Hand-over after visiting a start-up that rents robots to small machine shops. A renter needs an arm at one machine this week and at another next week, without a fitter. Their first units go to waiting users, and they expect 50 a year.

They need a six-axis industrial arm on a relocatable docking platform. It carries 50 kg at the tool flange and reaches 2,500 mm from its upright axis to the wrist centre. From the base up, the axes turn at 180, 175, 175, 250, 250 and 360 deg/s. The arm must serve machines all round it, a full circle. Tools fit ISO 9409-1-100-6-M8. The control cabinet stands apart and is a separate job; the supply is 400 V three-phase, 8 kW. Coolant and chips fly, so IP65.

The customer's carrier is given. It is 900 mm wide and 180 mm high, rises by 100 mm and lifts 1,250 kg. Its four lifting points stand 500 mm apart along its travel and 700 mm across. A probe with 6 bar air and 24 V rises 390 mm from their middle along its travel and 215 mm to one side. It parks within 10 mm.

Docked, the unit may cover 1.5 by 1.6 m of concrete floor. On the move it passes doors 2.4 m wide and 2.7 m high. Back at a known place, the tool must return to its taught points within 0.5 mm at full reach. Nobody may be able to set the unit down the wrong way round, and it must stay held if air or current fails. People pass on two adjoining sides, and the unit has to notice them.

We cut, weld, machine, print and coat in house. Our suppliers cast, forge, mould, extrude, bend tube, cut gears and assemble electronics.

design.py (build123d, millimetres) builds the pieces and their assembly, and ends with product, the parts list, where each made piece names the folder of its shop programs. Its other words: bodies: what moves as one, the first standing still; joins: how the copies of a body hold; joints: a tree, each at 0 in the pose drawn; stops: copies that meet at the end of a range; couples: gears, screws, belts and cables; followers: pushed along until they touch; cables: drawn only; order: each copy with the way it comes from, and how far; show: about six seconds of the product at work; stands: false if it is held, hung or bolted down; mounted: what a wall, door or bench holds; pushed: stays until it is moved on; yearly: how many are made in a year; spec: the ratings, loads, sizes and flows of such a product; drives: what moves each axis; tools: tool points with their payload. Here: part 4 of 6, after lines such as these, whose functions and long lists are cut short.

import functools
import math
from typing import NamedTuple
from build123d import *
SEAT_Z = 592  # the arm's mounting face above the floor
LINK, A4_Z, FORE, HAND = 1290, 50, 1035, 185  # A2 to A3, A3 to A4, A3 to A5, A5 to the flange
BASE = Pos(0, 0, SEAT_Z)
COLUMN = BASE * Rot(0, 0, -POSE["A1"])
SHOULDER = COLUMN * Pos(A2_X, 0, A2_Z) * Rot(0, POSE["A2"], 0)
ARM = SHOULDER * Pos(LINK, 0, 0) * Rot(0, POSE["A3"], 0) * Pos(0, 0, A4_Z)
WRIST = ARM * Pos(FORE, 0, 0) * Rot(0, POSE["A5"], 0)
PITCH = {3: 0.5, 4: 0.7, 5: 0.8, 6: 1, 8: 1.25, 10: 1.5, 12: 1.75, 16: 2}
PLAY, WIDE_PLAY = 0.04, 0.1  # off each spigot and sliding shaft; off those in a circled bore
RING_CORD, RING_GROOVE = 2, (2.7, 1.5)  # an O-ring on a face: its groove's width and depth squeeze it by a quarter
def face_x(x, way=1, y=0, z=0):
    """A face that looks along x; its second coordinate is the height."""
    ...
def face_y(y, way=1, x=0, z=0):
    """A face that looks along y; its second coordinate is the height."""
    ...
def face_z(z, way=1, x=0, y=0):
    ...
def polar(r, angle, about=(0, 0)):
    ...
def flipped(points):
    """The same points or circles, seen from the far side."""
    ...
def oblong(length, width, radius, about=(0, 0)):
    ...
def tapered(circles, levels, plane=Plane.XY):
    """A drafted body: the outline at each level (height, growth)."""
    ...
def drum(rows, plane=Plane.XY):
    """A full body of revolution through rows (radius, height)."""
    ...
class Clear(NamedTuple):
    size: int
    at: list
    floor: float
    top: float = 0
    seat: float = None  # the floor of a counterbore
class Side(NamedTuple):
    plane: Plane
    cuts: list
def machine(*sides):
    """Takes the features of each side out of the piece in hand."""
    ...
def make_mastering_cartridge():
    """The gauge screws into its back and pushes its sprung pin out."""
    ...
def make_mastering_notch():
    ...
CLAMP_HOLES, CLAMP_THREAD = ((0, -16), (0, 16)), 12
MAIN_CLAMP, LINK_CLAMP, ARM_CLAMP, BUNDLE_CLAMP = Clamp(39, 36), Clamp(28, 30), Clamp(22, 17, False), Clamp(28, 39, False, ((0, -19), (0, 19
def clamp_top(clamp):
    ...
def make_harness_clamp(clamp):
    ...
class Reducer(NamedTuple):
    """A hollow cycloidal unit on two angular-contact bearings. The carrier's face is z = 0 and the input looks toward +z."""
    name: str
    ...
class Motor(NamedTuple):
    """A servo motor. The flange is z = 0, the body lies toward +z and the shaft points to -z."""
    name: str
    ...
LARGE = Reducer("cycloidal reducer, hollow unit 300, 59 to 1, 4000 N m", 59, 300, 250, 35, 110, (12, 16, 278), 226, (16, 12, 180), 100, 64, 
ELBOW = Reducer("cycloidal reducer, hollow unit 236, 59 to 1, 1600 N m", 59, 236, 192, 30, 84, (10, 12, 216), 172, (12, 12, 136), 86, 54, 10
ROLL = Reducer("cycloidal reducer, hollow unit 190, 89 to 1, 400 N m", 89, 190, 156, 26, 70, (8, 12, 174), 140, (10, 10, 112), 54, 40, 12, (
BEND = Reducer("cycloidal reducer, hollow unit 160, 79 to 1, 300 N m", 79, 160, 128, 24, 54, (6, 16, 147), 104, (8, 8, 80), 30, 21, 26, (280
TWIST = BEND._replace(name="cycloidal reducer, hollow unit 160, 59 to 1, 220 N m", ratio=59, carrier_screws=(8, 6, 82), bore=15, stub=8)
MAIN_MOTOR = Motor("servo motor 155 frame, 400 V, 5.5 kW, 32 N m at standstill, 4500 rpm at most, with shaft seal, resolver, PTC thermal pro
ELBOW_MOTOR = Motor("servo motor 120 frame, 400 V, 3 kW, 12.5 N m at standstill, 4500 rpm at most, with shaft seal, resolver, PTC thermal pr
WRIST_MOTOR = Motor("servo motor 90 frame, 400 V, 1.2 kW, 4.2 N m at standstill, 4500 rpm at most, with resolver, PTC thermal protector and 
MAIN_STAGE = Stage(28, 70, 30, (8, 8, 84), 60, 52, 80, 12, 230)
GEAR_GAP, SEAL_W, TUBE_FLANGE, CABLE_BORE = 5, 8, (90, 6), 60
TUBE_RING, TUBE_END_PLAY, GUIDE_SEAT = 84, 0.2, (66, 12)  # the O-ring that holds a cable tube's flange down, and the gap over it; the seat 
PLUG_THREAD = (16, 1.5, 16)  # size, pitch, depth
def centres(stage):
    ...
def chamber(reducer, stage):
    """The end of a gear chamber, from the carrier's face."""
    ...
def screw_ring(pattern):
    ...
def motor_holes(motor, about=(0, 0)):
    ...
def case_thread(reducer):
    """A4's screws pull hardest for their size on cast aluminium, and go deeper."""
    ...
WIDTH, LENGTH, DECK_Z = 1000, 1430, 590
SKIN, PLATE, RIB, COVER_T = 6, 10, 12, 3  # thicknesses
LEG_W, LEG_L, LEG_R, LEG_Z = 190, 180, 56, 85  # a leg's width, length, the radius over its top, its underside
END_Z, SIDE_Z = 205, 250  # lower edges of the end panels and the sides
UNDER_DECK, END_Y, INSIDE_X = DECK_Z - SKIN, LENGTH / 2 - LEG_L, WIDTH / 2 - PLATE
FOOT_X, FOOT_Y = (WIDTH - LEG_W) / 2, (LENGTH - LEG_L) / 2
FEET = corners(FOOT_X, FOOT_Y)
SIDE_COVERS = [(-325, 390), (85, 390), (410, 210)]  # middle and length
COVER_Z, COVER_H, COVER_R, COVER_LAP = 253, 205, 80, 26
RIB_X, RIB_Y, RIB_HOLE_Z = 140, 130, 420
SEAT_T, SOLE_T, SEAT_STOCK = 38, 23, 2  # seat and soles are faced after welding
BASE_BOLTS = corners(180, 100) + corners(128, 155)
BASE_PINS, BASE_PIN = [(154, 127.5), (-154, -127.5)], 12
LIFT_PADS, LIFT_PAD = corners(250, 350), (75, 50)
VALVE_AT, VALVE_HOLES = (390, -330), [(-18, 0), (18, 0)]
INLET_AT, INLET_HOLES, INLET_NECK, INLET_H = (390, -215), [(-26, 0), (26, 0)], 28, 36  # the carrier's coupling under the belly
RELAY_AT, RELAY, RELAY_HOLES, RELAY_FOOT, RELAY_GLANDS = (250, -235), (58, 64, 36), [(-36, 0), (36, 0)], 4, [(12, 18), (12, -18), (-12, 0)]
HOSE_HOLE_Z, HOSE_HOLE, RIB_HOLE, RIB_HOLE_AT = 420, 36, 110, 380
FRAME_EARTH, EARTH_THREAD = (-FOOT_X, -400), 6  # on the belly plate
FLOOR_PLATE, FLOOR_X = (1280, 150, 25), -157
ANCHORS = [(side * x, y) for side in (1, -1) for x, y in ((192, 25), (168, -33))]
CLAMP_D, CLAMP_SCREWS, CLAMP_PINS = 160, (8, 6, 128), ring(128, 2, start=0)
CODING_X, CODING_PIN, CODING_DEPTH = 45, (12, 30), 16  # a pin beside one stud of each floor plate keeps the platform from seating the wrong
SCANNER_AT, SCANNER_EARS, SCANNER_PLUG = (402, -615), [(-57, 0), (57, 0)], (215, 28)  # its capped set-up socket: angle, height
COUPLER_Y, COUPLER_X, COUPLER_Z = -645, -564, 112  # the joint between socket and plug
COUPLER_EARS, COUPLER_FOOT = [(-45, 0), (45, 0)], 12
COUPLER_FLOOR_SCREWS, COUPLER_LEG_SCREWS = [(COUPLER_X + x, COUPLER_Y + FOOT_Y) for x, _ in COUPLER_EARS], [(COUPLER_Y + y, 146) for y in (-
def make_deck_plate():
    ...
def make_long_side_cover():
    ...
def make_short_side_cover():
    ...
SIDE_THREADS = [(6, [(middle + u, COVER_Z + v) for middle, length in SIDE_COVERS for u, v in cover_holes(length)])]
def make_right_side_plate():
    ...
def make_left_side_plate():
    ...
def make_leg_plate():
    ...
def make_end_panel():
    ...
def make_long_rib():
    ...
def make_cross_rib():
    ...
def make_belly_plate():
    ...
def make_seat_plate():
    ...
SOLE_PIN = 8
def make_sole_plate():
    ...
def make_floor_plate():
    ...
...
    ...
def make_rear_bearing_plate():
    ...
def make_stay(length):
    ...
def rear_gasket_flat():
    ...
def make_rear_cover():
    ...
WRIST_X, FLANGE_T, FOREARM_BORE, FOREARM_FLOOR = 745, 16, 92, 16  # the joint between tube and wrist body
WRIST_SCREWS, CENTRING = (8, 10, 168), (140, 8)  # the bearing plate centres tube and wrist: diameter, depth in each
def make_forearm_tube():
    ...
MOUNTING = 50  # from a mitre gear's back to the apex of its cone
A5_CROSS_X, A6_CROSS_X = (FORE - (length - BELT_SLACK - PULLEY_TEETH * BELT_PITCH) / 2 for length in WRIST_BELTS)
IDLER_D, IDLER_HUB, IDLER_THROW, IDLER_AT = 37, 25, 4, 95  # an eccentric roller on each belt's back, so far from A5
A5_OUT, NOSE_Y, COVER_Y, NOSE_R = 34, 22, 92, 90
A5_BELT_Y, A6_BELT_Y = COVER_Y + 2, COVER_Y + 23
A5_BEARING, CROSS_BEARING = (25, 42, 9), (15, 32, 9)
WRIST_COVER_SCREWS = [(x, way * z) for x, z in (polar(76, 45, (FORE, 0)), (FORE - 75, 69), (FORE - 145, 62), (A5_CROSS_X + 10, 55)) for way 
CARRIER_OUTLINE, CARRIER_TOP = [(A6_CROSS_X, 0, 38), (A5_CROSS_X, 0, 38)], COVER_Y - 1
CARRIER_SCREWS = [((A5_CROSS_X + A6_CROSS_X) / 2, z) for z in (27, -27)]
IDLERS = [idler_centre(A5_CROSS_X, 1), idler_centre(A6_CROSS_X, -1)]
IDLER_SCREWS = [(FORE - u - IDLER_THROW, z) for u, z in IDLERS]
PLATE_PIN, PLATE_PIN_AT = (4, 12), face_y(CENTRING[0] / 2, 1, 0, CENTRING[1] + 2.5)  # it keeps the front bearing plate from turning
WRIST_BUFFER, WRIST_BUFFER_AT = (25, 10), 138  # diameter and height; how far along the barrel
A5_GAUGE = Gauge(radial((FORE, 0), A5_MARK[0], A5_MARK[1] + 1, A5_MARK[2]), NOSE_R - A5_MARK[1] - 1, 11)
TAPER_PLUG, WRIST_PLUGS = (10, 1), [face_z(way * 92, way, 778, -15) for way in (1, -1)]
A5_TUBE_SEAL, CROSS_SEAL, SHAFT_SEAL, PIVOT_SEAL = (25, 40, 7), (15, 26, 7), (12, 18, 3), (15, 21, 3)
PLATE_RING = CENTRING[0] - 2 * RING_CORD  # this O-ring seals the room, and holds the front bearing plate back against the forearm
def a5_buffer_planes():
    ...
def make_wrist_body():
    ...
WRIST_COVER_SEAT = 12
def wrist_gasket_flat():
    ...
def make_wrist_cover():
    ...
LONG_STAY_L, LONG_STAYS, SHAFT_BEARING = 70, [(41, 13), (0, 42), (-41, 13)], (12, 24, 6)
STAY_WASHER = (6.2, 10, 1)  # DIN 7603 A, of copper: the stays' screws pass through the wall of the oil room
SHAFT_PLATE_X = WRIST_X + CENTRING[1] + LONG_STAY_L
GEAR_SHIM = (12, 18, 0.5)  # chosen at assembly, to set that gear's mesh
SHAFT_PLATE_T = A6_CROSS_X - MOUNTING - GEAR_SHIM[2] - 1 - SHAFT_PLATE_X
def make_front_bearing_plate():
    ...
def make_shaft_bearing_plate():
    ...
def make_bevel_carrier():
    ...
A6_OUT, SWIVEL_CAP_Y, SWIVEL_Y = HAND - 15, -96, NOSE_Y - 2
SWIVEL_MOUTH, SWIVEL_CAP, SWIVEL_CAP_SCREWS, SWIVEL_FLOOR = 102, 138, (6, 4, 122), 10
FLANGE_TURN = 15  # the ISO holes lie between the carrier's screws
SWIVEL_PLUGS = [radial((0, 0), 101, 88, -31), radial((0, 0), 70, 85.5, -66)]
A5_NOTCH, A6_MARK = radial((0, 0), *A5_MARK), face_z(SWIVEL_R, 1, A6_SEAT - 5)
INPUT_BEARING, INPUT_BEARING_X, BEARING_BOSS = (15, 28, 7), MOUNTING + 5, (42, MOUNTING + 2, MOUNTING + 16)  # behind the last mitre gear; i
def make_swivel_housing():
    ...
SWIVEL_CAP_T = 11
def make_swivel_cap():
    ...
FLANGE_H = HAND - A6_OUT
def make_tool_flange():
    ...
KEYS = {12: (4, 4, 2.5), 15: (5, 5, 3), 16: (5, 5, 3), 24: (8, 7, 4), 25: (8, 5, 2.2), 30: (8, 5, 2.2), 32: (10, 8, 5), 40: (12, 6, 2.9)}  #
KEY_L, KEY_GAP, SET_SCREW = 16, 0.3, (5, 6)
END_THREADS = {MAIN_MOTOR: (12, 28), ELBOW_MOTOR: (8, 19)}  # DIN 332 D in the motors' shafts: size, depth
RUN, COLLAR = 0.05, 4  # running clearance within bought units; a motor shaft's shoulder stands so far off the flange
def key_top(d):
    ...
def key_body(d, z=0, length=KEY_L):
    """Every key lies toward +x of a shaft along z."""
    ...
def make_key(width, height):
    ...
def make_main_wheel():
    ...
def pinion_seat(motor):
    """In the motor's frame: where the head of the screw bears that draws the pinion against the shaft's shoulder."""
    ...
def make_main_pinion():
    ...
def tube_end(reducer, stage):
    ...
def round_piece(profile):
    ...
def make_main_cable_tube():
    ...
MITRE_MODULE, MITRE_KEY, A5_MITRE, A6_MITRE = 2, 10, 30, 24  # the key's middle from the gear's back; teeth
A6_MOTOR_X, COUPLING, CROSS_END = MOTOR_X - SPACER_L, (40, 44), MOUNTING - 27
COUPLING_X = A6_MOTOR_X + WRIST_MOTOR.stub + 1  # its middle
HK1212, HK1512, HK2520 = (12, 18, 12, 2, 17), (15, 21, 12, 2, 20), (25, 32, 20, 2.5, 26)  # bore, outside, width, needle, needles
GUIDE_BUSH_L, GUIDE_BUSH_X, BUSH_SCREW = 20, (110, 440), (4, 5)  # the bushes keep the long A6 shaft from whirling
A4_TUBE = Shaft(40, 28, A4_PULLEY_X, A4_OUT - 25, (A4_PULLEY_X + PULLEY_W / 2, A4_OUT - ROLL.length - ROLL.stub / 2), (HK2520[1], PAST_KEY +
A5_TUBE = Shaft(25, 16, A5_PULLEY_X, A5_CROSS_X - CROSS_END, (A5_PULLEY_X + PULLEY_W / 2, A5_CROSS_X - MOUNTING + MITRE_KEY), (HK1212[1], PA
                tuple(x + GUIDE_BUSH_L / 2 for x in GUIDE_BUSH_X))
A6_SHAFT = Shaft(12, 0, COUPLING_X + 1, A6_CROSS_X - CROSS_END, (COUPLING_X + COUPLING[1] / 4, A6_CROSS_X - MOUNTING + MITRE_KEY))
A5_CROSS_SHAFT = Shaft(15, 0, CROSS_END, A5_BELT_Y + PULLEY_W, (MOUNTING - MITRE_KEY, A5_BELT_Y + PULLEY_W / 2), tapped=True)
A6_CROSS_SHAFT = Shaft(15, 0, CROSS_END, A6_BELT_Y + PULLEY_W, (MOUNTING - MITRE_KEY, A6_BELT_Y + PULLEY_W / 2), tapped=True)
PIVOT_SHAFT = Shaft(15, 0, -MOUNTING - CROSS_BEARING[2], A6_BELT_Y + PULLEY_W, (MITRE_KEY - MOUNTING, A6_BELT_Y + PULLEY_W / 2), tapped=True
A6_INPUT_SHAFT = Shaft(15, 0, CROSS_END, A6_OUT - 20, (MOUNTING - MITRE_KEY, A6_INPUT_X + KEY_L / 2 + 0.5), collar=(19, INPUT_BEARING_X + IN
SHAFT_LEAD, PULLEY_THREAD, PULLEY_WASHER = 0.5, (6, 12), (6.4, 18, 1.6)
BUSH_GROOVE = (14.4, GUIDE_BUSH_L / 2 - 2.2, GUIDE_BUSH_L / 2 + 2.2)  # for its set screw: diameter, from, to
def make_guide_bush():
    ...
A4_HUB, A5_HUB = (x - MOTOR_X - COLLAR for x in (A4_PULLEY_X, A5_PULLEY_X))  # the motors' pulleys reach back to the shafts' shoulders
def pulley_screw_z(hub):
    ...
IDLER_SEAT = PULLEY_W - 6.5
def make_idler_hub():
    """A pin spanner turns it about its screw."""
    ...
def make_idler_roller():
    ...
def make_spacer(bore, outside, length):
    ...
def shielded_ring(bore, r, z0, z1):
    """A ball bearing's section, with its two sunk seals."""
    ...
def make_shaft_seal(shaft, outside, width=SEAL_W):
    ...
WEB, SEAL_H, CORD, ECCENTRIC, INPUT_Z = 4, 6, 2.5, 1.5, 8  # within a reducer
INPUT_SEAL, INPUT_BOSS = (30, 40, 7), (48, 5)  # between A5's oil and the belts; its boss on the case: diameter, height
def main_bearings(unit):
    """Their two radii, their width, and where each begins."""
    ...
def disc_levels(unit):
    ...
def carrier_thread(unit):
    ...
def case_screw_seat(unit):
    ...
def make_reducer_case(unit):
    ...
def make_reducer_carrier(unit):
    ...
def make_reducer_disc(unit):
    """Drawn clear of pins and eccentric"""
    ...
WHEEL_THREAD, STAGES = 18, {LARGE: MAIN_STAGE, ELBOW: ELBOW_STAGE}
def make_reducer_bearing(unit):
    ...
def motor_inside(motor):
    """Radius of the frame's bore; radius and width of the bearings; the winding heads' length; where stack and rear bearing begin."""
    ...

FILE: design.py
@functools.cache
def make_motor_stator(motor):
    bore, _, _, head, z0, _ = motor_inside(motor)
    gap, z1 = motor.rotor / 2 + 0.8, z0 + motor.stack
    return round_piece([(gap + 2, z0 - head), (bore - 3, z0 - head), (bore - 3, z0), (bore, z0), (bore, z1), (bore - 3, z1), (bore - 3, z1 + head), (gap + 2, z1 + head), (gap + 2, z1), (gap, z1), (gap, z0), (gap + 2, z0)])


@functools.cache
def make_motor_rotor(motor):
    _, _, _, _, z0, rear = motor_inside(motor)
    r, journal, shield, z1 = motor.shaft / 2, motor.shaft / 2 + 3, motor.flange + 8 + RUN, z0 + motor.stack
    with BuildPart() as rotor:
        add(drum([(r - 1, -motor.stub), (r, 1 - motor.stub), (r, -COLLAR), (journal, -COLLAR), (journal, shield), (journal + 2, shield), (journal + 2, z0), (motor.rotor / 2, z0), (motor.rotor / 2, z1),
                  (journal + 2, z1), (journal + 2, rear - RUN), (journal, rear - RUN), (journal, motor.length - 9)]))
        add(key_body(motor.shaft, -(motor.stub + COLLAR) / 2, motor.stub - COLLAR - 3))
        if motor in END_THREADS:
            size, depth = END_THREADS[motor]
            add(drum([(size / 2, -motor.stub), (size / 2, depth - motor.stub)]), mode=Mode.SUBTRACT)
    return rotor.part


def motor_bearings(motor):
    _, _, width, _, _, rear = motor_inside(motor)
    return [Pos(0, 0, z) for z in (motor.flange + 8 - width, rear)]


@functools.cache
def make_motor_bearing(motor):
    _, outer, width, _, _, _ = motor_inside(motor)
    inner = motor.shaft / 2 + 3 + RUN
    return round_piece([(inner, 0), (inner + 2.5, 0), *shielded_ring(inner + 2.5, outer, 0, width), (inner + 2.5, width), (inner, width)])


@functools.cache
def make_motor_brake(motor):
    """Flange plate, lining, armature and coil."""
    bore, _, width, _, _, rear = motor_inside(motor)
    hub, z0, z1 = motor.shaft / 2 + 3.5, rear + width, rear + width + round(0.13 * motor.length)
    return round_piece([(hub, z0 + 1), (bore - 6, z0 + 1), (bore - 6, z0), (bore, z0), (bore, z0 + 4), (bore - 5, z0 + 4), (bore - 5, z0 + 8), (bore - 2, z0 + 8), (bore - 2, z1), (hub, z1)])


@functools.cache
def make_motor_resolver(motor):
    hub, end = motor.shaft / 2 + 3.5, motor.length - 6
    start = end - round(0.06 * motor.length)
    return round_piece([(hub, start), (hub + 12, start), (hub + 12, end - 3), (hub + 16, end - 3), (hub + 16, end), (hub, end)])


# ---------------------------------------------------------------- screws and small bought parts
HEAD = {3: 5.5, 4: 7, 5: 8.5, 6: 10, 8: 13, 10: 16, 12: 18, 16: 24}
SOCKET = {3: 2.5, 4: 3, 5: 4, 6: 5, 8: 6, 10: 8, 12: 10, 16: 14}
BUTTON = {4: 7.6, 6: 10.5}
LENGTHS = (6, 8, 10, 12, 16, 20, 25, 30, 35, 40, 45, 50, 60, 70, 80)
CAP, BUTTON_HEAD, SUNK, HEXAGON, GRUB, DOWEL = "ISO4762", "ISO7380", "ISO10642", "ISO4017", "ISO4026", "ISO2338"
WASHER, SLIDE_WASHER, A4_WASHER, A5_WASHER = (17, 30, 3), (5.3, 10, 1), (10.5, 20, 2), (8.4, 16, 1.6)


def hexagon(across, z0, z1, mode=Mode.SUBTRACT):
    corners_at = [(*polar(across / math.sqrt(3), 60 * k), z0) for k in range(6)]
    add(Solid.extrude(Face(Wire.make_polygon(corners_at)), (0, 0, z1 - z0)), mode=mode)


@functools.cache
def make_fastener(standard, size, length):
    r, tip = size / 2, min(0.6, 0.12 * size)
    shank = [(r - tip, -length), (r, tip - length)]
    with BuildPart() as fastener:
        if standard == DOWEL:
            add(drum([(0.8 * r, 0), (r, 0.2 * r), (r, length - 0.2 * r), (0.8 * r, length)]))
        elif standard == CAP:
            add(drum([*shank, (r, 0), (HEAD[size] / 2, 0), (HEAD[size] / 2, 0.9 * size), (HEAD[size] / 2 - 0.1 * size, size)]))
            hexagon(SOCKET[size], 0.45 * size, size)
        elif standard == BUTTON_HEAD:
            head = BUTTON[size] / 2
            add(drum([*shank, (r, 0), (head, 0), (head, 0.08 * size), (0.9 * head, 0.22 * size), (0.7 * head, 0.4 * size), (0.4 * head, 0.55 * size)]))
            hexagon(0.65 * size, 0.22 * size, size)
        elif standard == SUNK:
            add(drum([*shank, (r, -0.62 * size), (1.12 * size, 0)]))
            hexagon(0.6 * size, -0.44 * size, 0)
        elif standard == GRUB:
            add(drum([*shank, (r, 0)]))
            hexagon(r, -0.39 * length, 0)
        else:
            across, height = 1.5 * size, 0.625 * size
            add(drum([*shank, (r, 0), (across / 2, 0), (0.58 * across, 1.5), (0.58 * across, height - 1.5), (across / 2, height)]))
            hexagon(across, -length, height, Mode.INTERSECT)
    return fastener.part


def make_washer(bore, outside, thickness):
    return round_piece([(bore / 2, 0), (outside / 2, 0), (outside / 2, thickness), (bore / 2, thickness)])


@functools.cache
def make_o_ring(bore):
    with BuildPart() as o_ring:
        Torus((bore + RING_CORD) / 2, RING_CORD / 2)
    return o_ring.part


def make_buffer():
    with BuildPart() as buffer:
        add(tapered(oblong(*BUFFER[:2], 4), [(0, 0), (BUFFER_H - 3, 0), (BUFFER_H, -2)]))
        machine(Side(face_z(BUFFER_H), [Clear(6, BUFFER_HOLES, -BUFFER_H, 0, BUFFER_PLATE - BUFFER_H)]))
    return buffer.part


def make_wrist_buffer():
    r, height = WRIST_BUFFER[0] / 2, WRIST_BUFFER[1]
    return round_piece([(0, -8), (3, -8), (3, 0), (r, 0), (r, height - 2), (r - 2, height), (0, height)])


PLUGS = {16: (12, 21), 8: (8, 12)}  # DIN 908: length and head


def make_oil_plug(size):
    (length, head), r = PLUGS[size], size / 2
    with BuildPart() as plug:
        add(drum([(r - 1, -length), (r, 1 - length), (r, 0), (head / 2, 0), (head / 2, 3)]))
        hexagon(r, -0.28 * size, 3)
    return plug.part


def make_vent_plug():
    """Its ball and spring are left out"""
    (length, head), r = PLUGS[PLUG_THREAD[0]], PLUG_THREAD[0] / 2
    with BuildPart() as plug:
        add(drum([(r - 1, -length), (r, 1 - length), (r, 0), (head / 2, 0), (head / 2, 2), (4, 2), (4, 7), (7, 7), (6, 10)]))
        hexagon(17, 2, 6, Mode.ADD)
        add(drum([(2, -length), (2, 6)]), mode=Mode.SUBTRACT)
    return plug.part


def make_taper_plug():
    r = TAPER_PLUG[0] / 2
    with BuildPart() as plug:
        add(drum([(r - 0.5, -9), (r, -8.5), (r, -1)]))
        hexagon(r, -5, 0)
    return plug.part


GUIDE_BORE = 44


def make_cable_guide():
    """It leads the bundle into a cable tube, and lets it twist and slide."""
    r, outside, top = GUIDE_BORE / 2, (GUIDE_SEAT[0] + SQUEEZE) / 2, -TUBE_FLANGE[1]
    low = top - GUIDE_SEAT[1]
    return round_piece([(r + 4, low), (outside - 1, low), (outside, low + 1), (outside, top), (r, top), (r, low + 6)])


def make_tube_liner(reducer, stage):
    """It covers the edge of a cable tube's far mouth."""
    r, outside, lip, end = stage.tube_bore / 2 - 3, (stage.tube_bore + SQUEEZE) / 2, stage.tube / 2 - 1.5, tube_end(reducer, stage)
    return round_piece([(r + 1.5, end - 14), (outside - 0.7, end - 14), (outside, end - 13), (outside, end), (lip, end), (lip, end + 3), (r + 3, end + 3), (r, end), (r, end - 11)])


# ---------------------------------------------------------------- where things sit
class Drive(NamedTuple):
    """The places of a reducer's three parts, and of its motor's two."""
    unit: Reducer
    case: Location
    carrier: Location
    input: Location
    motor: Motor
    stator: Location
    rotor: Location


def turn(angle):
    return Rot(0, 0, angle)


def lift(z):
    return Pos(0, 0, z)


def seat(frame, plane):
    return frame * plane.location


def geared(unit, motor, case, carrier, angle, plugs):
    """A main axis: the motor stands beside the reducer's bore, its plugs turned by so many degrees."""
    stage = STAGES[unit]
    flange = case * Pos(*polar(centres(stage), angle), stage.motor_at)
    return Drive(unit, case, carrier, case * turn(angle), motor, flange * turn(plugs), flange * turn(angle + 180 / stage.pinion))


def belted(unit, case, carrier, key, x, at):
    flange = seat(ARM, face_x(x, -1, *at))
    return Drive(unit, case, carrier, case * turn(key), WRIST_MOTOR, flange, flange * turn(90))


A1 = geared(LARGE, MAIN_MOTOR, COLUMN * lift(A1_OUT), BASE * lift(A1_OUT), 180, 0)
A2 = geared(LARGE, MAIN_MOTOR, seat(COLUMN, face_y(A2_OUT, 1, *A2_AT)), seat(SHOULDER, face_y(A2_OUT)), 180 - A2_MOTOR_ANGLE, 180)
A3 = geared(ELBOW, ELBOW_MOTOR, seat(ARM, face_y(A3_OUT, 1, *A3_AT)), seat(SHOULDER, face_y(A3_OUT, 1, LINK)), 180 - A3_MOTOR_ANGLE, 90)
A4 = belted(ROLL, seat(ARM, face_x(A4_OUT, -1)), seat(ARM, face_x(A4_OUT, -1)), 90, MOTOR_X, A4_MOTOR_AT)
A5 = belted(BEND, seat(ARM, face_y(A5_OUT, 1, FORE)), seat(WRIST, face_y(A5_OUT)), 0, MOTOR_X, A5_MOTOR_AT)
A6 = belted(TWIST, seat(WRIST, face_x(A6_OUT, -1)), seat(WRIST, face_x(A6_OUT, -1)) * turn(-FLANGE_TURN), 180 / A6_MITRE, A6_MOTOR_X, (0, 0))
DRIVES = {"A1": A1, "A2": A2, "A3": A3, "A4": A4, "A5": A5, "A6": A6}

# The wrist's shafts lie along z of these frames, with their keys toward x.
FOREARM_LINE = seat(ARM, face_x(0)) * turn(90)
A5_CROSS, A6_CROSS = seat(ARM, face_y(0, 1, A5_CROSS_X)), seat(ARM, face_y(0, 1, A6_CROSS_X)) * turn(180 / A6_MITRE)
PIVOT, HAND_LINE = seat(WRIST, face_y(0)), seat(WRIST, face_x(0)) * turn(180 - 180 / A6_MITRE)
FLIP = Rot(180, 0, 0)
TOOL = seat(WRIST, face_x(A6_OUT))
A5_MITRES = [FOREARM_LINE * lift(A5_CROSS_X - MOUNTING), A5_CROSS * lift(MOUNTING) * FLIP]
A6_MITRES = [FOREARM_LINE * lift(A6_CROSS_X - MOUNTING), A6_CROSS * lift(MOUNTING) * FLIP, PIVOT * lift(-MOUNTING), HAND_LINE * lift(MOUNTING) * FLIP]
MOTOR_PULLEYS = [drive.rotor * lift(MOTOR_X - x) * FLIP for drive, x in ((A4, A4_PULLEY_X), (A5, A5_PULLEY_X))]
TUBE_PULLEYS = [FOREARM_LINE * lift(x) for x in (A4_PULLEY_X, A5_PULLEY_X)]
WRIST_PULLEYS = [A5_CROSS * lift(A5_BELT_Y), A6_CROSS * lift(A6_BELT_Y), PIVOT * lift(A6_BELT_Y), A5.input * lift(A5_BELT_Y - A5_OUT)]
COUPLING_AT = FOREARM_LINE * lift(COUPLING_X)
CROSS_BEARINGS = [line * lift(y) for line in (A5_CROSS, A6_CROSS) for y in (MOUNTING, CARRIER_TOP - CROSS_BEARING[2])] + [PIVOT * lift(PIVOT_SHAFT.start)]
A4_BEARING_AT, A5_BEARING_AT = FOREARM_LINE * lift(REAR_X + STAY_L), FOREARM_LINE * lift(A5_CROSS_X - MOUNTING - A5_BEARING[2])
TUBE_NEEDLES = [FOREARM_LINE * lift(z) for z in (A4_TUBE.start + A4_TUBE.seat[1] - HK2520[2] / 2, A4_TUBE.end - A4_TUBE.seat[2] + HK2520[2] / 2)]
SHAFT_NEEDLES = FOREARM_LINE * lift(A5_TUBE.start + A5_TUBE.seat[1] - HK1212[2] / 2)
PIVOT_SEAL_AT = A5.input * lift(BEND.length + BEND.stub - 1) * FLIP
PIVOT_NEEDLES, INPUT_SEAL_AT = A5.input * lift(A5_BELT_Y - A5_OUT - HK1512[2] / 2), A5.case * lift(BEND.length + INPUT_BOSS[1]) * FLIP
CROSS_SEALS = [line * lift(CARRIER_TOP - CROSS_BEARING[2] - 1) * FLIP for line in (A5_CROSS, A6_CROSS)]
PULLEY_ENDS = [place * lift(PULLEY_W) for place in WRIST_PULLEYS[:3]]
SPACERS = {  # bore, outside and length
    "A4 tube spacer": (A4_TUBE.d, 44, REAR_X + STAY_L - A4_PULLEY_X - PULLEY_W), "A5 cross spacer": (A5_CROSS_SHAFT.d, 19, A5_BELT_Y - CARRIER_TOP), "A6 cross spacer": (A6_CROSS_SHAFT.d, 19, A6_BELT_Y - CARRIER_TOP),
    "A5 idler spacer": (6, 13, A5_BELT_Y - COVER_Y), "A6 idler spacer": (6, 13, A6_BELT_Y - COVER_Y), "A6 input spacer": (A6_INPUT_SHAFT.d, 19, INPUT_BEARING_X - MOUNTING)}
WRIST_BELT_AT = [seat(ARM, face_y(y, 1, FORE)) for y in (A5_BELT_Y, A6_BELT_Y)]
IDLER_PLACES = [belt * Pos(*centre) for belt, centre in zip(WRIST_BELT_AT, IDLERS)]
IDLER_FEET = [seat(ARM, face_y(COVER_Y, 1, *p)) for p in IDLER_SCREWS]
BEARING_PLATE = seat(ARM, face_x(REAR_X + STAY_L))
FRONT_PLATE, SHAFT_PLATE = FOREARM_LINE * lift(WRIST_X - CENTRING[1]), FOREARM_LINE * lift(SHAFT_PLATE_X)
FRONT_PLATE_BACK = FRONT_PLATE * Rot(0, 180, 0)
SHIM_AT = A6_MITRES[0] * lift(-GEAR_SHIM[2])
SHAFT_BEARING_AT, INPUT_BEARING_AT = SHIM_AT * lift(-SHAFT_BEARING[2]), HAND_LINE * lift(INPUT_BEARING_X)
UNDER, ON_FOAM, UNDER_FOAM, RING_UP, RING_DOWN = lift(-GASKET_GAP), lift(FOAM_GAP), lift(-FOAM_GAP), lift(RING_GROOVE[1] / 2), lift(-RING_GROOVE[1] / 2)
MOTOR_SPACER = seat(ARM, face_x(MOTOR_X, -1))
HUB_CAPS = [seat(SHOULDER, face_y(hub.outer, -1, hub.x)) * ON_FOAM for hub in (SHOULDER_HUB, ELBOW_HUB)]
SWIVEL_CAP_AT = seat(WRIST, face_y(SWIVEL_CAP_Y))
BOX_AT = COLUMN * CONVERTER
BOX_STACK = BRACKET_T + GASKET_GAP
LID_AT = BOX_AT * lift(BOX[2]) * ON_FOAM
WRIST_COVER_AT = ARM * Pos(0, GASKET_GAP, 0)
PANEL, INSPECTION = seat(BASE, BOX_REAR) * ON_FOAM, seat(BASE, NOSE_FRONT) * ON_FOAM
MOTOR_SOCKET_AT, DATA_SOCKET_AT = PANEL * Pos(*MOTOR_SOCKET, COVER_T + GASKET_GAP), PANEL * Pos(*DATA_SOCKET, COVER_T)
FLOOR_COVER_AT, HATCH_COVER_AT = seat(BASE, face_z(FLOOR_COVER_Z, -1)) * ON_FOAM, seat(ARM, HATCH_AT) * ON_FOAM
LINK_COVER_AT, MOTOR_COVER_AT = seat(SHOULDER, LINK_HATCH_AT) * ON_FOAM, seat(ARM, MOTOR_HATCH_AT) * ON_FOAM
STOP_LINE = seat(BASE, face_y(0, -1, *ROD_AT))
BUFFERS, WRIST_BUFFERS = [seat(SHOULDER, plane) for plane in a2_buffer_planes() + a3_buffer_planes()], [seat(ARM, plane) for plane in a5_buffer_planes()]
GAUGE_BRACKET_AT = seat(ARM, face_y(GAUGE_PAD_Y, -1))
CARTRIDGES = [seat(BASE, A1_GAUGE.pin), seat(COLUMN, A2_GAUGE.pin), seat(SHOULDER, A3_GAUGE.pin), seat(ARM, A4_NOTCH) * lift(1), seat(ARM, A5_GAUGE.pin)]
NOTCHES = [seat(COLUMN, A1_NOTCH) * turn(90), seat(SHOULDER, A2_NOTCH), seat(ARM, A3_NOTCH), seat(ARM, A4_NOTCH), seat(WRIST, A5_NOTCH)]  # each vee lies along its joint's axis
HARNESS_CLAMPS = [seat(BASE, BASE_CLAMP), seat(COLUMN, COLUMN_CLAMP), seat(SHOULDER, LINK_CLAMP_AT), seat(ARM, ARM_CLAMP_AT)]
BUNDLE_CLAMPS = [seat(COLUMN, BRACKET_CLAMP), seat(ARM, CASE_CLAMP)]
A2_FILLER, A2_LEVEL, A2_DRAIN, A1_FILLER = (seat(COLUMN, plane) for plane in plug_planes())
OIL_PLUGS_AT, VENT_PLUGS = [seat(BASE, A1_DRAIN), A2_LEVEL, A2_DRAIN, seat(ARM, NOSE_PLUG)], [A1_FILLER, A2_FILLER]
TAPER_PLUGS = [seat(ARM, plane) for plane in WRIST_PLUGS] + [seat(WRIST, plane) for plane in SWIVEL_PLUGS]
INLET = Pos(*INLET_AT, SIDE_Z) * FLIP
FOOT_AT = [Pos(x, y) * turn(0 if y > 0 else 180) for x, y in FEET]
FLOOR_AT = [Pos(0, y) for y in (-FOOT_Y, FOOT_Y)]
COVER_FACES = [Plane.YZ.offset(x).location for x in (WIDTH / 2, -WIDTH / 2 - COVER_T)]
FLOOR_TOP, BELLY_TOP = FLOOR_PLATE[2], SIDE_Z + PLATE
LONG_RIBS, CROSS_RIBS = [Plane.YZ.offset(x - RIB / 2).location for x in (RIB_X, -RIB_X)], [Plane.XZ.offset(y - RIB / 2).location for y in (RIB_Y, -RIB_Y)]
END_PANELS = [Plane.XZ.offset(y).location for y in (END_Y - PLATE, -END_Y)]
RIB_GUARDS = [rib * Pos(-RIB_HOLE_AT, RIB_HOLE_Z) for rib in LONG_RIBS] + [rib * Pos(way * RIB_HOLE_AT, RIB_HOLE_Z) for rib in CROSS_RIBS for way in (1, -1)]
PANEL_GROMMETS = [panel * Pos(way * FOOT_X, HOSE_HOLE_Z) for panel in END_PANELS for way in (1, -1)]
EARTH_STUDS = [Pos(*FRAME_EARTH, BELLY_TOP) * turn(-90), seat(BASE, BASE_EARTH) * turn(180), PANEL * Pos(*PANEL_EARTH) * FLIP * turn(90),
               *(seat(COLUMN, plane) * lift(-COLUMN_WALL) * FLIP * turn(90) for plane in COLUMN_EARTHS),
               seat(COLUMN, EARTH_BOSS) * turn(-80), COLUMN * BRACKET * Pos(*flipped([BRACKET_EARTH])[0], BRACKET_T) * turn(-105), seat(SHOULDER, LINK_EARTH)]


class Fasteners(NamedTuple):
    standard: str
    size: int
    length: int
    body: str
    places: list


def at(frame, points, z=0):
    return [frame * Pos(u, v, z) for u, v in points]

def cap_screws(size, grip, thread, body, places):
    """The longest that stop short of the thread's end."""
    return Fasteners(CAP, size, max(length for length in LENGTHS if length - grip <= thread - 1.5 * PITCH[size]), body, places)


def case_screws(drive, body):
    size, head = drive.unit.case_screws[0], case_screw_seat(drive.unit)
    return cap_screws(size, drive.unit.seat - head, case_thread(drive.unit), body, at(drive.case * FLIP, screw_ring(drive.unit.case_screws), -head))


def carrier_screws(drive, body, grip):
    return cap_screws(drive.unit.carrier_screws[0], grip, carrier_thread(drive.unit), body, at(drive.carrier * FLIP, screw_ring(drive.unit.carrier_screws), grip))


def wheel_screws(drive, body):
    unit, stage = drive.unit, STAGES[drive.unit]
    head = unit.length + GEAR_GAP + stage.width - stage.wheel_screws[0] - 1
    return cap_screws(stage.wheel_screws[0], head - unit.length - unit.stub, WHEEL_THREAD, body, at(drive.input, screw_ring(stage.wheel_screws), head))


def motor_screws(drive, body, length):
    return Fasteners(CAP, drive.motor.screws[0], length, body, at(drive.stator, motor_holes(drive.motor), drive.motor.flange))


def slide_washers(drive):
    return at(drive.stator, motor_holes(drive.motor), drive.motor.flange)


def slide_screws(drive):
    return Fasteners(CAP, SLIDE_SCREW, 20, "arm", [place * lift(SLIDE_WASHER[2]) for place in slide_washers(drive)])


def set_screw(hub, bore, z, body, screw=SET_SCREW):
    """Its tip bears on the key."""
    return Fasteners(GRUB, *screw, body, [seat(hub, face_x(key_top(bore) + screw[1], 1, 0, z))])


def pinion_screw(drive, body):
    (size, depth), head = END_THREADS[drive.motor], pinion_seat(drive.motor)
    return cap_screws(size, -head - drive.motor.stub, depth, body, [drive.rotor * lift(head) * FLIP])


def stay_screws(body, plate_back, points, thickness):
    return cap_screws(6, thickness - STAY_SPIGOT[1], STAY_THREAD, body, at(plate_back, points))


def clamp_screws(body, foot, wall, length):
    return Fasteners(BUTTON_HEAD, 6, length, body, at(foot * FLIP, CLAMP_HOLES, wall))


def pulley_screw(body, end):
    return Fasteners(BUTTON_HEAD, PULLEY_THREAD[0], 12, body, [end * lift(PULLEY_WASHER[2])])


def carrier_washers(drive, floor):
    return at(drive.carrier * FLIP, screw_ring(drive.unit.carrier_screws), floor)


FASTENERS = {
    "Stud screw": Fasteners(CAP, 16, 45, "platform", at(Pos(), FEET, FLOOR_TOP + STUD_SEAT)),
    "Coding pin": Fasteners(DOWEL, *CODING_PIN, "platform", [place * Pos(FOOT_X + CODING_X, 0, FLOOR_TOP - CODING_DEPTH) for place in FLOOR_AT]),
    "Clamp pin": Fasteners(DOWEL, SOLE_PIN, 24, "platform", [p for foot in FOOT_AT for p in at(foot * FLIP, CLAMP_PINS, -LEG_Z - 12)]),
    "Clamp screw": Fasteners(CAP, CLAMP_SCREWS[0], 60, "platform", [p for foot in FOOT_AT for p in at(foot * FLIP, screw_ring(CLAMP_SCREWS), -FLOOR_TOP - 14)]),
    "Side cover screw": Fasteners(BUTTON_HEAD, 6, 12, "platform", [seat(Pos(), face_x(way * (WIDTH / 2 + COVER_T), way, *p)) for way in (1, -1) for p in SIDE_THREADS[0][1]]),
    "Valve screw": Fasteners(CAP, 4, 30, "platform", at(Pos(*VALVE_AT), VALVE_HOLES, BELLY_TOP + VALVE_H)),
    "Relay screw": Fasteners(CAP, 4, 12, "platform", at(Pos(*RELAY_AT), RELAY_HOLES, BELLY_TOP + RELAY_FOOT)),
    "Carrier coupling screw": Fasteners(CAP, 6, 45, "platform", at(INLET, INLET_HOLES, INLET_H)),
    "Scanner screw": Fasteners(CAP, 5, 20, "platform", at(Pos(*SCANNER_AT), SCANNER_EARS, DECK_Z + 14)),
    "Dock socket screw": Fasteners(CAP, 8, 30, "platform", at(FLOOR_AT[0], COUPLER_FLOOR_SCREWS, FLOOR_TOP + COUPLER_FOOT)),
    "Dock plug screw": Fasteners(CAP, 8, 40, "platform", [face_x(-WIDTH / 2 - 30, -1, *p).location for p in COUPLER_LEG_SCREWS]),
    "Base pin": Fasteners(DOWEL, BASE_PIN, 30, "platform", at(BASE, BASE_PINS, -18)),
    "Base bolt": Fasteners(HEXAGON, 16, 50, "platform", at(BASE, BASE_BOLTS, BOLT_SEAT + WASHER[2])),
    "Connector plate screw": Fasteners(BUTTON_HEAD, 6, 12, "platform", at(PANEL, CONNECTOR_SCREWS, COVER_T)),
    "Inspection cover screw": Fasteners(BUTTON_HEAD, 6, 12, "platform", at(INSPECTION, INSPECTION_SCREWS, COVER_T)),
    "Motor socket screw": Fasteners(CAP, 4, 10, "platform", at(MOTOR_SOCKET_AT, POWER_SCREWS, 4)),
    "Floor cover screw": Fasteners(BUTTON_HEAD, 6, 12, "platform", at(FLOOR_COVER_AT, FLOOR_COVER_SCREWS, COVER_T)),
    "Stop rod screw": Fasteners(GRUB, 8, 12, "platform", [BASE * Pos(ROD_AT[0], ROD_SCREW.origin.Y, ROD_AT[1] + (STOP_ROD - PLAY) / 2 + 12)]),
    "Base clamp screw": clamp_screws("platform", HARNESS_CLAMPS[0], BOX_WALLS, 20),
    "Column clamp screw": clamp_screws("column", HARNESS_CLAMPS[1], COLUMN_WALL, 20),
    "Link clamp screw": clamp_screws("link", HARNESS_CLAMPS[2], LINK_CLAMP_WALL - LINK_CLAMP_SEAT[1], 25),
    "Arm clamp screw": Fasteners(CAP, 6, 45, "arm", at(HARNESS_CLAMPS[3], CLAMP_HOLES, clamp_top(ARM_CLAMP))),
    "Bracket clamp screw": Fasteners(CAP, 6, 65, "column", at(BUNDLE_CLAMPS[0], BUNDLE_CLAMP.holes, clamp_top(BUNDLE_CLAMP))),
    "Case clamp screw": Fasteners(CAP, 6, 70, "arm", at(BUNDLE_CLAMPS[1], BUNDLE_CLAMP.holes, clamp_top(BUNDLE_CLAMP))),
    "A1 carrier screw": carrier_screws(A1, "platform", BASE_FLOOR),
    "A1 case screw": case_screws(A1, "column"),
    "A1 wheel screw": wheel_screws(A1, "A1 input"),
    "A1 pinion screw": pinion_screw(A1, "A1 rotor"),
    "A1 motor screw": motor_screws(A1, "column", 30),
    "A2 case screw": case_screws(A2, "column"),
    "A2 wheel screw": wheel_screws(A2, "A2 input"),
    "A2 pinion screw": pinion_screw(A2, "A2 rotor"),
    "A2 motor screw": motor_screws(A2, "column", 30),
    "Bracket screw with thread lock": Fasteners(CAP, 8, 16, "column", at(COLUMN * BRACKET, flipped(BRACKET_SCREWS), BRACKET_T)),
    "Converter box screw": Fasteners(CAP, 5, 12, "column", at(BOX_AT, BOX_SCREWS, BOX_FLOOR)),
    "Board screw": Fasteners(CAP, 3, 6, "column", at(BOX_AT, BOARD_HOLES, BOARD_Z + BOARD[2])),
    "Converter lid screw": Fasteners(BUTTON_HEAD, 4, 10, "column", at(LID_AT, LID_SCREWS, LID_T)),
    "A2 carrier screw": carrier_screws(A2, "link", SHOULDER_HUB.floor),
    "A3 carrier screw": carrier_screws(A3, "link", ELBOW_HUB.floor),
    "Shoulder cap screw": Fasteners(CAP, 6, 16, "link", at(HUB_CAPS[0], cap_holes(SHOULDER_HUB), 8)),
    "Elbow cap screw": Fasteners(CAP, 6, 16, "link", at(HUB_CAPS[1], cap_holes(ELBOW_HUB), 8)),
    "Buffer screw": Fasteners(CAP, 6, 16, "link", [p for place in BUFFERS for p in at(place, BUFFER_HOLES, BUFFER_PLATE)]),
    "Hatch screw": Fasteners(BUTTON_HEAD, 4, 10, "arm", at(HATCH_COVER_AT, HATCH_SCREWS, LID_T)),
    "Link hatch screw": Fasteners(BUTTON_HEAD, 4, 10, "link", at(LINK_COVER_AT, LINK_HATCH_SCREWS, LID_T)),
    "Motor hatch screw": Fasteners(BUTTON_HEAD, 4, 10, "arm", at(MOTOR_COVER_AT, MOTOR_HATCH_SCREWS, LID_T)),
    "Nose screw": Fasteners(BUTTON_HEAD, 6, 10, "arm", [seat(ARM, plane) for plane, *_ in arm_threads()[1:]]),
    "Gauge bracket screw": Fasteners(CAP, 6, 16, "arm", at(GAUGE_BRACKET_AT, GAUGE_SCREWS, GAUGE_BRACKET_T)),
    "Gauge bracket pin": Fasteners(DOWEL, GAUGE_PIN, GAUGE_PIN_DEPTH + GAUGE_BRACKET_T, "arm", at(GAUGE_BRACKET_AT, GAUGE_PINS, -GAUGE_PIN_DEPTH)),
    "A3 case screw": case_screws(A3, "arm"),
    "A3 wheel screw": wheel_screws(A3, "A3 input"),
    "A3 pinion screw": pinion_screw(A3, "A3 rotor"),
    "A3 motor screw": motor_screws(A3, "arm", 25),
    "Gear case pin": Fasteners(DOWEL, CASE_PIN, 24, "arm", at(seat(ARM, face_y(CASE_Y, -1)), CASE_PINS, -14)),
    "Gear case screw": Fasteners(CAP, 10, 30, "arm", at(seat(ARM, face_y(CASE_Y, -1)), CASE_SCREWS, CASE_T)),
    "A4 case screw": case_screws(A4, "arm"),
    "Motor plate pin": Fasteners(DOWEL, REAR_PIN, 20, "arm", at(seat(ARM, face_x(REAR_X, -1)), REAR_PINS, -12)),
    "Motor plate screw": Fasteners(CAP, 8, 25, "arm", at(MOTOR_SPACER, flipped(REAR_SCREWS))),
    "A4 motor screw": slide_screws(A4),
    "A5 motor screw": slide_screws(A5),
    "A6 motor screw": motor_screws(A6, "arm", 80),
    "Stay screw": stay_screws("arm", MOTOR_SPACER, STAYS, PLATE_T),
    "Rear bearing plate screw": stay_screws("arm", BEARING_PLATE * lift(STAY_PLATE_T), STAYS, STAY_PLATE_T),
    "Rear cover screw": Fasteners(SUNK, COVER_THREAD[0], 25, "arm", [seat(ARM, plane) for plane in cover_screw_planes()]),
    "A4 motor pulley screw": set_screw(MOTOR_PULLEYS[0], WRIST_MOTOR.shaft, pulley_screw_z(A4_HUB), "A4 rotor"),
    "A5 motor pulley screw": set_screw(MOTOR_PULLEYS[1], WRIST_MOTOR.shaft, pulley_screw_z(A5_HUB), "A5 rotor"),
    "A4 tube pulley screw": set_screw(TUBE_PULLEYS[0], A4_TUBE.d, PULLEY_W / 2, "A4 input"),
    "A5 tube pulley screw": set_screw(TUBE_PULLEYS[1], A5_TUBE.d, PULLEY_W / 2, "A5 tube"),
    "A4 input screw": set_screw(A4.input, ROLL.bore, ROLL.length + ROLL.stub / 2, "A4 input"),
    "A6 input screw": set_screw(A6.input, TWIST.bore, TWIST.length + TWIST.stub / 2, "A6 input"),
    "Coupling motor screw": set_screw(COUPLING_AT, WRIST_MOTOR.shaft, -COUPLING[1] / 4, "A6 rotor"),
    "Coupling shaft screw": set_screw(COUPLING_AT, A6_SHAFT.d, COUPLING[1] / 4, "A6 rotor"),
    "Guide bush screw": Fasteners(GRUB, *BUSH_SCREW, "A5 tube", [seat(FOREARM_LINE, face_x(BUSH_GROOVE[0] / 2 + BUSH_SCREW[1], 1, 0, z)) for z in A5_TUBE.screws]),
    "A4 carrier screw": carrier_screws(A4, "forearm", FOREARM_FLOOR + A4_WASHER[2]),
    "Front plate pin": Fasteners(DOWEL, *PLATE_PIN, "forearm", [seat(FRONT_PLATE, PLATE_PIN_AT) * lift(-10)]),
    "Long stay screw": stay_screws("forearm", FRONT_PLATE_BACK * lift(STAY_WASHER[2]), LONG_STAYS, 2 * CENTRING[1] + STAY_WASHER[2]),
    "Shaft bearing plate screw": stay_screws("forearm", SHAFT_PLATE * lift(SHAFT_PLATE_T), LONG_STAYS, SHAFT_PLATE_T),
    "A5 idler screw": Fasteners(CAP, 6, 25, "forearm", at(IDLER_PLACES[0], [(IDLER_THROW, 0)], IDLER_SEAT)),
    "A6 idler screw": Fasteners(CAP, 6, 45, "forearm", at(IDLER_PLACES[1], [(IDLER_THROW, 0)], IDLER_SEAT)),
    "Wrist screw": Fasteners(CAP, WRIST_SCREWS[0], 30, "forearm", at(seat(ARM, face_x(WRIST_X, -1)), screw_ring(WRIST_SCREWS), FLANGE_T)),
    "Bevel carrier screw": Fasteners(CAP, 8, 40, "forearm", at(seat(ARM, face_y(CARRIER_TOP)), flipped(CARRIER_SCREWS), -13)),
    "A5 case screw": case_screws(A5, "forearm"),
    "Wrist cover screw": Fasteners(CAP, 6, 20, "forearm", at(seat(WRIST_COVER_AT, face_y(COVER_Y)), flipped(WRIST_COVER_SCREWS), WRIST_COVER_SEAT)),
    "A5 tube gear screw": set_screw(A5_MITRES[0], A5_TUBE.d, MITRE_KEY, "A5 tube"),
    "A5 cross gear screw": set_screw(A5_MITRES[1], A5_CROSS_SHAFT.d, MITRE_KEY, "A5 cross shaft"),
    "A6 shaft gear screw": set_screw(A6_MITRES[0], A6_SHAFT.d, MITRE_KEY, "A6 rotor"),
    "A6 cross gear screw": set_screw(A6_MITRES[1], A6_CROSS_SHAFT.d, MITRE_KEY, "A6 cross shaft"),
    "Pivot gear screw": set_screw(A6_MITRES[2], PIVOT_SHAFT.d, MITRE_KEY, "pivot shaft"),
    "A6 input gear screw": set_screw(A6_MITRES[3], A6_INPUT_SHAFT.d, MITRE_KEY, "A6 input"),
    "A5 cross pulley screw": set_screw(WRIST_PULLEYS[0], A5_CROSS_SHAFT.d, PULLEY_W / 2, "A5 cross shaft"),
    "A6 cross pulley screw": set_screw(WRIST_PULLEYS[1], A6_CROSS_SHAFT.d, PULLEY_W / 2, "A6 cross shaft"),
    "Pivot pulley screw": set_screw(WRIST_PULLEYS[2], PIVOT_SHAFT.d, PULLEY_W / 2, "pivot shaft"),
    "A5 input pulley screw": set_screw(WRIST_PULLEYS[3], BEND.shaft, PULLEY_W / 2, "A5 input"),
    "A5 cross end screw": pulley_screw("A5 cross shaft", PULLEY_ENDS[0]),
    "A6 cross end screw": pulley_screw("A6 cross shaft", PULLEY_ENDS[1]),
    "Pivot end screw": pulley_screw("pivot shaft", PULLEY_ENDS[2]),
    "A5 carrier screw": carrier_screws(A5, "hand", SWIVEL_FLOOR + A5_WASHER[2]),
    "A6 case screw": case_screws(A6, "hand"),
    "Swivel cap screw": Fasteners(CAP, SWIVEL_CAP_SCREWS[0], 12, "hand", at(SWIVEL_CAP_AT * FLIP, screw_ring(SWIVEL_CAP_SCREWS), SWIVEL_CAP_T - 6)),
    "Tool flange screw with thread lock": carrier_screws(A6, "flange", FLANGE_H - 9),
}


def fasteners(name):
    lot = FASTENERS[name]
    return [place * make_fastener(*lot[:3]) for place in lot.places]


def keys(*shafts):
    return [line * Pos(shaft.d / 2 - KEYS[shaft.d][2], 0, z) * make_key(*KEYS[shaft.d][:2]) for line, shaft in shafts for z in shaft.keys]


def discs(*drives):
    return [drive.carrier * Pos(way * ECCENTRIC, 0, z) * make_reducer_disc(drive.unit) for drive in drives for way, z in zip((1, -1), disc_levels(drive.unit)[1])]


def reducer_bearings(*drives):
    return [drive.case * lift(z) * make_reducer_bearing(drive.unit) for drive in drives for z in main_bearings(drive.unit)[3:]]


def rotor_bearings(*drives):
    return [drive.stator * place * make_motor_bearing(drive.motor) for drive in drives for place in motor_bearings(drive.motor)]


def seal_place(drive):
    return drive.case * lift(chamber(drive.unit, STAGES[drive.unit]) + SEAL_W + 0.5) * FLIP


if __name__ == "__main__":
    floor_plate, stud, anchor, clamp, pad = make_floor_plate(), make_floating_stud(), make_floor_anchor(), make_clamp_module(), make_lifting_pad()
    long_rib, cross_rib, end_panel, leg_plate, sole = make_long_rib(), make_cross_rib(), make_end_panel(), make_leg_plate(), make_sole_plate()
    long_cover, short_cover, washer, plug, buffer = make_long_side_cover(), make_short_side_cover(), make_washer(*WASHER), make_oil_plug(PLUG_THREAD[0]), make_buffer()
    main_wheel, main_pinion, main_tube, standoff, stay, bush = make_main_wheel(), make_main_pinion(), make_main_cable_tube(), make_board_standoff(), make_stay(STAY_L), make_guide_bush()
    rib_guard, panel_grommet = (make_grommet(hole, panel, [((0, 0), hole - 8)]) for hole, panel in ((RIB_HOLE, RIB), (HOSE_HOLE, PLATE)))
    earth_stud, long_stay, slide_washer, idler_hub, idler_roller = make_earth_stud(), make_stay(LONG_STAY_L), make_washer(*SLIDE_WASHER), make_idler_hub(), make_idler_roller()
    cartridge, notch, guide, main_clamp, taper_plug = make_mastering_cartridge(), make_mastering_notch(), make_cable_guide(), make_harness_clamp(MAIN_CLAMP), make_taper_plug()
    stop_ring, crush_sleeve, wrist_buffer, small_plug, vent_plug = make_stop_ring(), make_crush_sleeve(), make_wrist_buffer(), make_oil_plug(CASE_PLUG_THREAD[0]), make_vent_plug()
    bundle_clamp, main_liner = make_harness_clamp(BUNDLE_CLAMP), make_tube_liner(LARGE, MAIN_STAGE)
    a4_washer, a5_washer, pulley_washer, stay_washer = make_washer(*A4_WASHER), make_washer(*A5_WASHER), make_washer(*PULLEY_WASHER), make_washer(*STAY_WASHER)
    assembly = Compound(children=[
        *[place * floor_plate for place in FLOOR_AT],  # Floor plate
        *[place * Pos(*p) * anchor for place in FLOOR_AT for p in ANCHORS],  # Floor anchor
        *[Pos(*p, FLOOR_TOP) * stud for p in FEET[:2]],  # Floating stud
        Pos(*FEET[2], FLOOR_TOP) * make_centring_stud(),  # Centring stud-1
        Pos(*FEET[3], FLOOR_TOP) * make_diamond_stud(),  # Diamond stud-1
        Pos(COUPLER_X, COUPLER_Y, FLOOR_TOP) * make_dock_socket(),  # Dock socket-1
        *[place * long_rib for place in LONG_RIBS],  # Long rib
        *[place * cross_rib for place in CROSS_RIBS],  # Cross rib
        lift(SEAT_Z - SEAT_T) * make_seat_plate(),  # Seat plate-1
        *[place * end_panel for place in END_PANELS],  # End panel
        Plane.YZ.offset(INSIDE_X).location * make_right_side_plate(),  # Right side plate-1
        Plane.YZ.offset(-WIDTH / 2).location * make_left_side_plate(),  # Left side plate-1
        *[turn(a) * Plane.YZ.offset(x).location * leg_plate for a in (0, 180) for x in (WIDTH / 2 - LEG_W, LEG_W - WIDTH / 2 - PLATE)],  # Leg plate
        Pos() * make_deck_plate(),  # Deck plate-1
        *[foot * lift(LEG_Z) * sole for foot in FOOT_AT],  # Sole plate
        lift(SIDE_Z) * make_belly_plate(),  # Belly plate-1
        *[Pos(*p, FLOOR_TOP) * clamp for p in FEET],  # Clamp module
        *[Pos(*p, SIDE_Z) * FLIP * pad for p in LIFT_PADS],  # Lifting pad
        Pos(*VALVE_AT, BELLY_TOP) * make_clamp_valve(),  # Clamp valve-1
        Pos(*RELAY_AT, BELLY_TOP) * make_consent_relay(),  # Consent relay-1
        INLET * make_carrier_coupling(),  # Carrier coupling-1
        *[place * rib_guard for place in RIB_GUARDS],  # Rib grommet
        *[place * panel_grommet for place in PANEL_GROMMETS],  # Panel grommet
        *[place * earth_stud for place in EARTH_STUDS],  # Earth stud
        *[face * Pos(y, COVER_Z) * long_cover for face in COVER_FACES for y, _ in SIDE_COVERS[:2]],  # Long side cover
        *[face * Pos(SIDE_COVERS[2][0], COVER_Z) * short_cover for face in COVER_FACES],  # Short side cover
        Pos(*SCANNER_AT, DECK_Z) * make_scanner_body(),  # Laser scanner-1
        Pos(*SCANNER_AT, DECK_Z) * make_scanner_window(),  # Scanner window-1
        Pos(COUPLER_X, COUPLER_Y, COUPLER_Z) * make_dock_plug(),  # Dock plug-1
        BASE * make_base(),  # Base-1
        *[place * washer for place in at(BASE, BASE_BOLTS, BOLT_SEAT)],  # Base washer
        PANEL * UNDER_FOAM * make_foam_gasket(connector_gasket_flat()),  # Connector gasket-1

        PANEL * make_connector_plate(),  # Connector plate-1
        PANEL * Pos(*PANEL_EARTH, COVER_T) * make_dome_nut(),  # Earth nut-1
        MOTOR_SOCKET_AT * UNDER * make_gasket(socket_gasket_flat()),  # Motor socket gasket-1
        MOTOR_SOCKET_AT * make_motor_socket(),  # Motor socket-1
        DATA_SOCKET_AT * make_data_socket(),  # Data socket-1
        DATA_SOCKET_AT * RING_UP * make_o_ring(DATA_PLUG[0] + 2),  # Data socket O-ring-1
        DATA_SOCKET_AT * lift(-COVER_T) * make_data_socket_nut(),  # Data socket nut-1
        FLOOR_COVER_AT * UNDER_FOAM * make_foam_gasket(floor_cover_flat(FLOOR_MOUTH)),  # Floor gasket-1
        FLOOR_COVER_AT * make_floor_cover(),  # Floor cover-1
        STOP_LINE * make_stop_rod(),  # Stop rod-1
        STOP_LINE * lift(-SLIDER_Y - SLIDER_T / 2) * make_stop_slider(),  # Stop slider-1
        *[STOP_LINE * end * lift(RING_Y) * stop_ring for end in (FLIP, Pos())],  # Stop ring
        *[STOP_LINE * end * lift(RING_Y + STOP_RING[1]) * crush_sleeve for end in (FLIP, Pos())],  # Crush sleeve
        INSPECTION * UNDER_FOAM * make_foam_gasket(inspection_gasket_flat()),  # Inspection gasket-1
        INSPECTION * make_inspection_cover(),  # Inspection cover-1
        COLUMN * make_rotating_column(),  # Rotating column-1
        *[place * plug for place in OIL_PLUGS_AT],  # Oil plug
        *[place * vent_plug for place in VENT_PLUGS],  # Vent plug
        *[place * cartridge for place in CARTRIDGES],  # Mastering cartridge
        *[place * notch for place in NOTCHES],  # Mastering notch
        seat(COLUMN, a1_cable_plane()) * lift(-12) * make_grommet(A1_CABLE_HOLE[2], 12, [((0, off), d) for off, d in TWIN_CABLES]),  # Wall grommet-1
        COLUMN * BRACKET * UNDER * make_gasket(bracket_gasket_flat()),  # Bracket gasket-1
        COLUMN * BRACKET * make_converter_bracket(),  # Converter bracket-1
        COLUMN * BRACKET * Pos(*flipped([GROMMET_AT])[0]) * make_grommet(GROMMET, BRACKET_T, [((0, -off), d) for off, d in TWIN_CABLES]),  # Bracket grommet-1
        BOX_AT * UNDER * make_gasket(box_gasket_flat()),  # Box gasket-1
        BOX_AT * make_converter_box(),  # Converter box-1
        seat(BOX_AT, SERVICE_SOCKET) * make_service_socket(),  # Service socket-1
        seat(BOX_AT, SERVICE_SOCKET) * RING_UP * make_o_ring(SERVICE_THREAD + 2),  # Service socket O-ring-1
        BOX_AT * Pos(*BOX_ENTRY[0], -BOX_STACK) * make_grommet(BOX_ENTRY[1], BOX_STACK + BOX_FLOOR, box_entries()),  # Box grommet-1
        *[place * standoff for place in at(BOX_AT, BOARD_HOLES, BOX_FLOOR)],  # Board standoff
        BOX_AT * lift(BOARD_Z) * make_converter_board(),  # Converter board-1
        LID_AT * UNDER_FOAM * make_foam_gasket(lid_gasket_flat()),  # Lid gasket-1
        LID_AT * make_converter_lid(),  # Converter lid-1
        SHOULDER * make_link_arm(),  # Link arm-1
        HUB_CAPS[0] * UNDER_FOAM * make_foam_gasket(cap_gasket_flat(SHOULDER_HUB)),  # Shoulder gasket-1
        HUB_CAPS[1] * UNDER_FOAM * make_foam_gasket(cap_gasket_flat(ELBOW_HUB)),  # Elbow gasket-1
        HUB_CAPS[0] * make_shoulder_cap(),  # Shoulder cap-1
        HUB_CAPS[1] * make_elbow_cap(),  # Elbow cap-1
        LINK_COVER_AT * UNDER_FOAM * make_foam_gasket(link_hatch_flat(LINK_WINDOW)),  # Link hatch gasket-1
        LINK_COVER_AT * make_link_hatch_cover(),  # Link hatch cover-1
        *[place * buffer for place in BUFFERS],  # Buffer
        ARM * make_arm_housing(),  # Arm housing-1
        seat(ARM, BREATHER) * make_breather(),  # Breather-1
        HATCH_COVER_AT * UNDER_FOAM * make_foam_gasket(hatch_flat(HATCH_WINDOW)),  # Hatch gasket-1
        HATCH_COVER_AT * make_hatch_cover(),  # Hatch cover-1
        MOTOR_COVER_AT * UNDER_FOAM * make_foam_gasket(motor_hatch_flat(MOTOR_WINDOW)),  # Motor hatch gasket-1
        MOTOR_COVER_AT * make_motor_hatch_cover(),  # Motor hatch cover-1
        GAUGE_BRACKET_AT * make_gauge_bracket(),  # Gauge bracket-1
        ARM * make_gear_case(),  # Gear case-1
        *[seat(ARM, plane) * small_plug for plane, _ in CASE_PLUGS],  # Small oil plug
        seat(ARM, face_x(REAR_X, -1, *CABLE_WINDOW_AT)) * make_grommet(CABLE_WINDOW, PLATE_T, [((0, 0), ARM_CLAMP.bore + 1)]),  # Window grommet-1
        ARM * make_motor_plate(),  # Motor plate-1
        MOTOR_SPACER * make_motor_spacer(),  # Motor spacer-1
        *[place * stay for place in at(BEARING_PLATE, STAYS, -STAY_L)],  # Stay
        BEARING_PLATE * make_rear_bearing_plate(),  # Rear bearing plate-1
        *[place * slide_washer for place in slide_washers(A4) + slide_washers(A5)],  # Motor washer
        seat(ARM, face_x(REAR_X - FOAM_T)) * make_foam_gasket(rear_gasket_flat()),  # Rear gasket-1
        ARM * make_rear_cover(),  # Rear cover-1
        ARM * make_forearm_tube(),  # Forearm tube-1
        FRONT_PLATE * make_front_bearing_plate(),  # Front bearing plate-1
        FRONT_PLATE * lift(2 * CENTRING[1]) * RING_DOWN * make_o_ring(PLATE_RING),  # Front plate O-ring-1
        FRONT_PLATE * lift(0.5) * make_shaft_seal(*A5_TUBE_SEAL),  # A5 tube seal-1
        FOREARM_LINE * lift(A5_TUBE.end - A5_TUBE.seat[2]) * make_shaft_seal(*SHAFT_SEAL),  # A6 shaft seal-1
        *[place * make_shaft_seal(*CROSS_SEAL) for place in CROSS_SEALS],  # Cross shaft seal
        PIVOT_SEAL_AT * make_shaft_seal(*PIVOT_SEAL),  # Pivot seal-1
        *[place * taper_plug for place in TAPER_PLUGS],  # Wrist oil plug
        *[place * wrist_buffer for place in WRIST_BUFFERS],  # Wrist buffer
        *[place * a4_washer for place in carrier_washers(A4, FOREARM_FLOOR)],  # A4 carrier washer
        *[place * a5_washer for place in carrier_washers(A5, SWIVEL_FLOOR)],  # A5 carrier washer
        *[place * pulley_washer for place in PULLEY_ENDS],  # Pulley washer
        SHIM_AT * make_spacer(*GEAR_SHIM),  # Gear shim-1
        *[place * long_stay for place in at(SHAFT_PLATE, LONG_STAYS, -LONG_STAY_L)],  # Long stay
        *[place * stay_washer for place in at(FRONT_PLATE_BACK, LONG_STAYS)],  # Long stay washer
        SHAFT_PLATE * make_shaft_bearing_plate(),  # Shaft bearing plate-1
        ARM * make_wrist_body(),  # Wrist body-1
        ARM * make_bevel_carrier(),  # Bevel carrier-1
        seat(ARM, face_y(COVER_Y)) * make_gasket(wrist_gasket_flat()),  # Wrist gasket-1
        WRIST_COVER_AT * make_wrist_cover(),  # Wrist cover-1
        WRIST * make_swivel_housing(),  # Swivel housing-1
        SWIVEL_CAP_AT * make_swivel_cap(),  # Swivel cap-1
        TOOL * make_tool_flange(),  # Tool flange-1
        *[d.case * make_reducer_case(LARGE) for d in (A1, A2)],  # Main reducer case
        *[d.carrier * make_reducer_carrier(LARGE) for d in (A1, A2)],  # Main reducer carrier
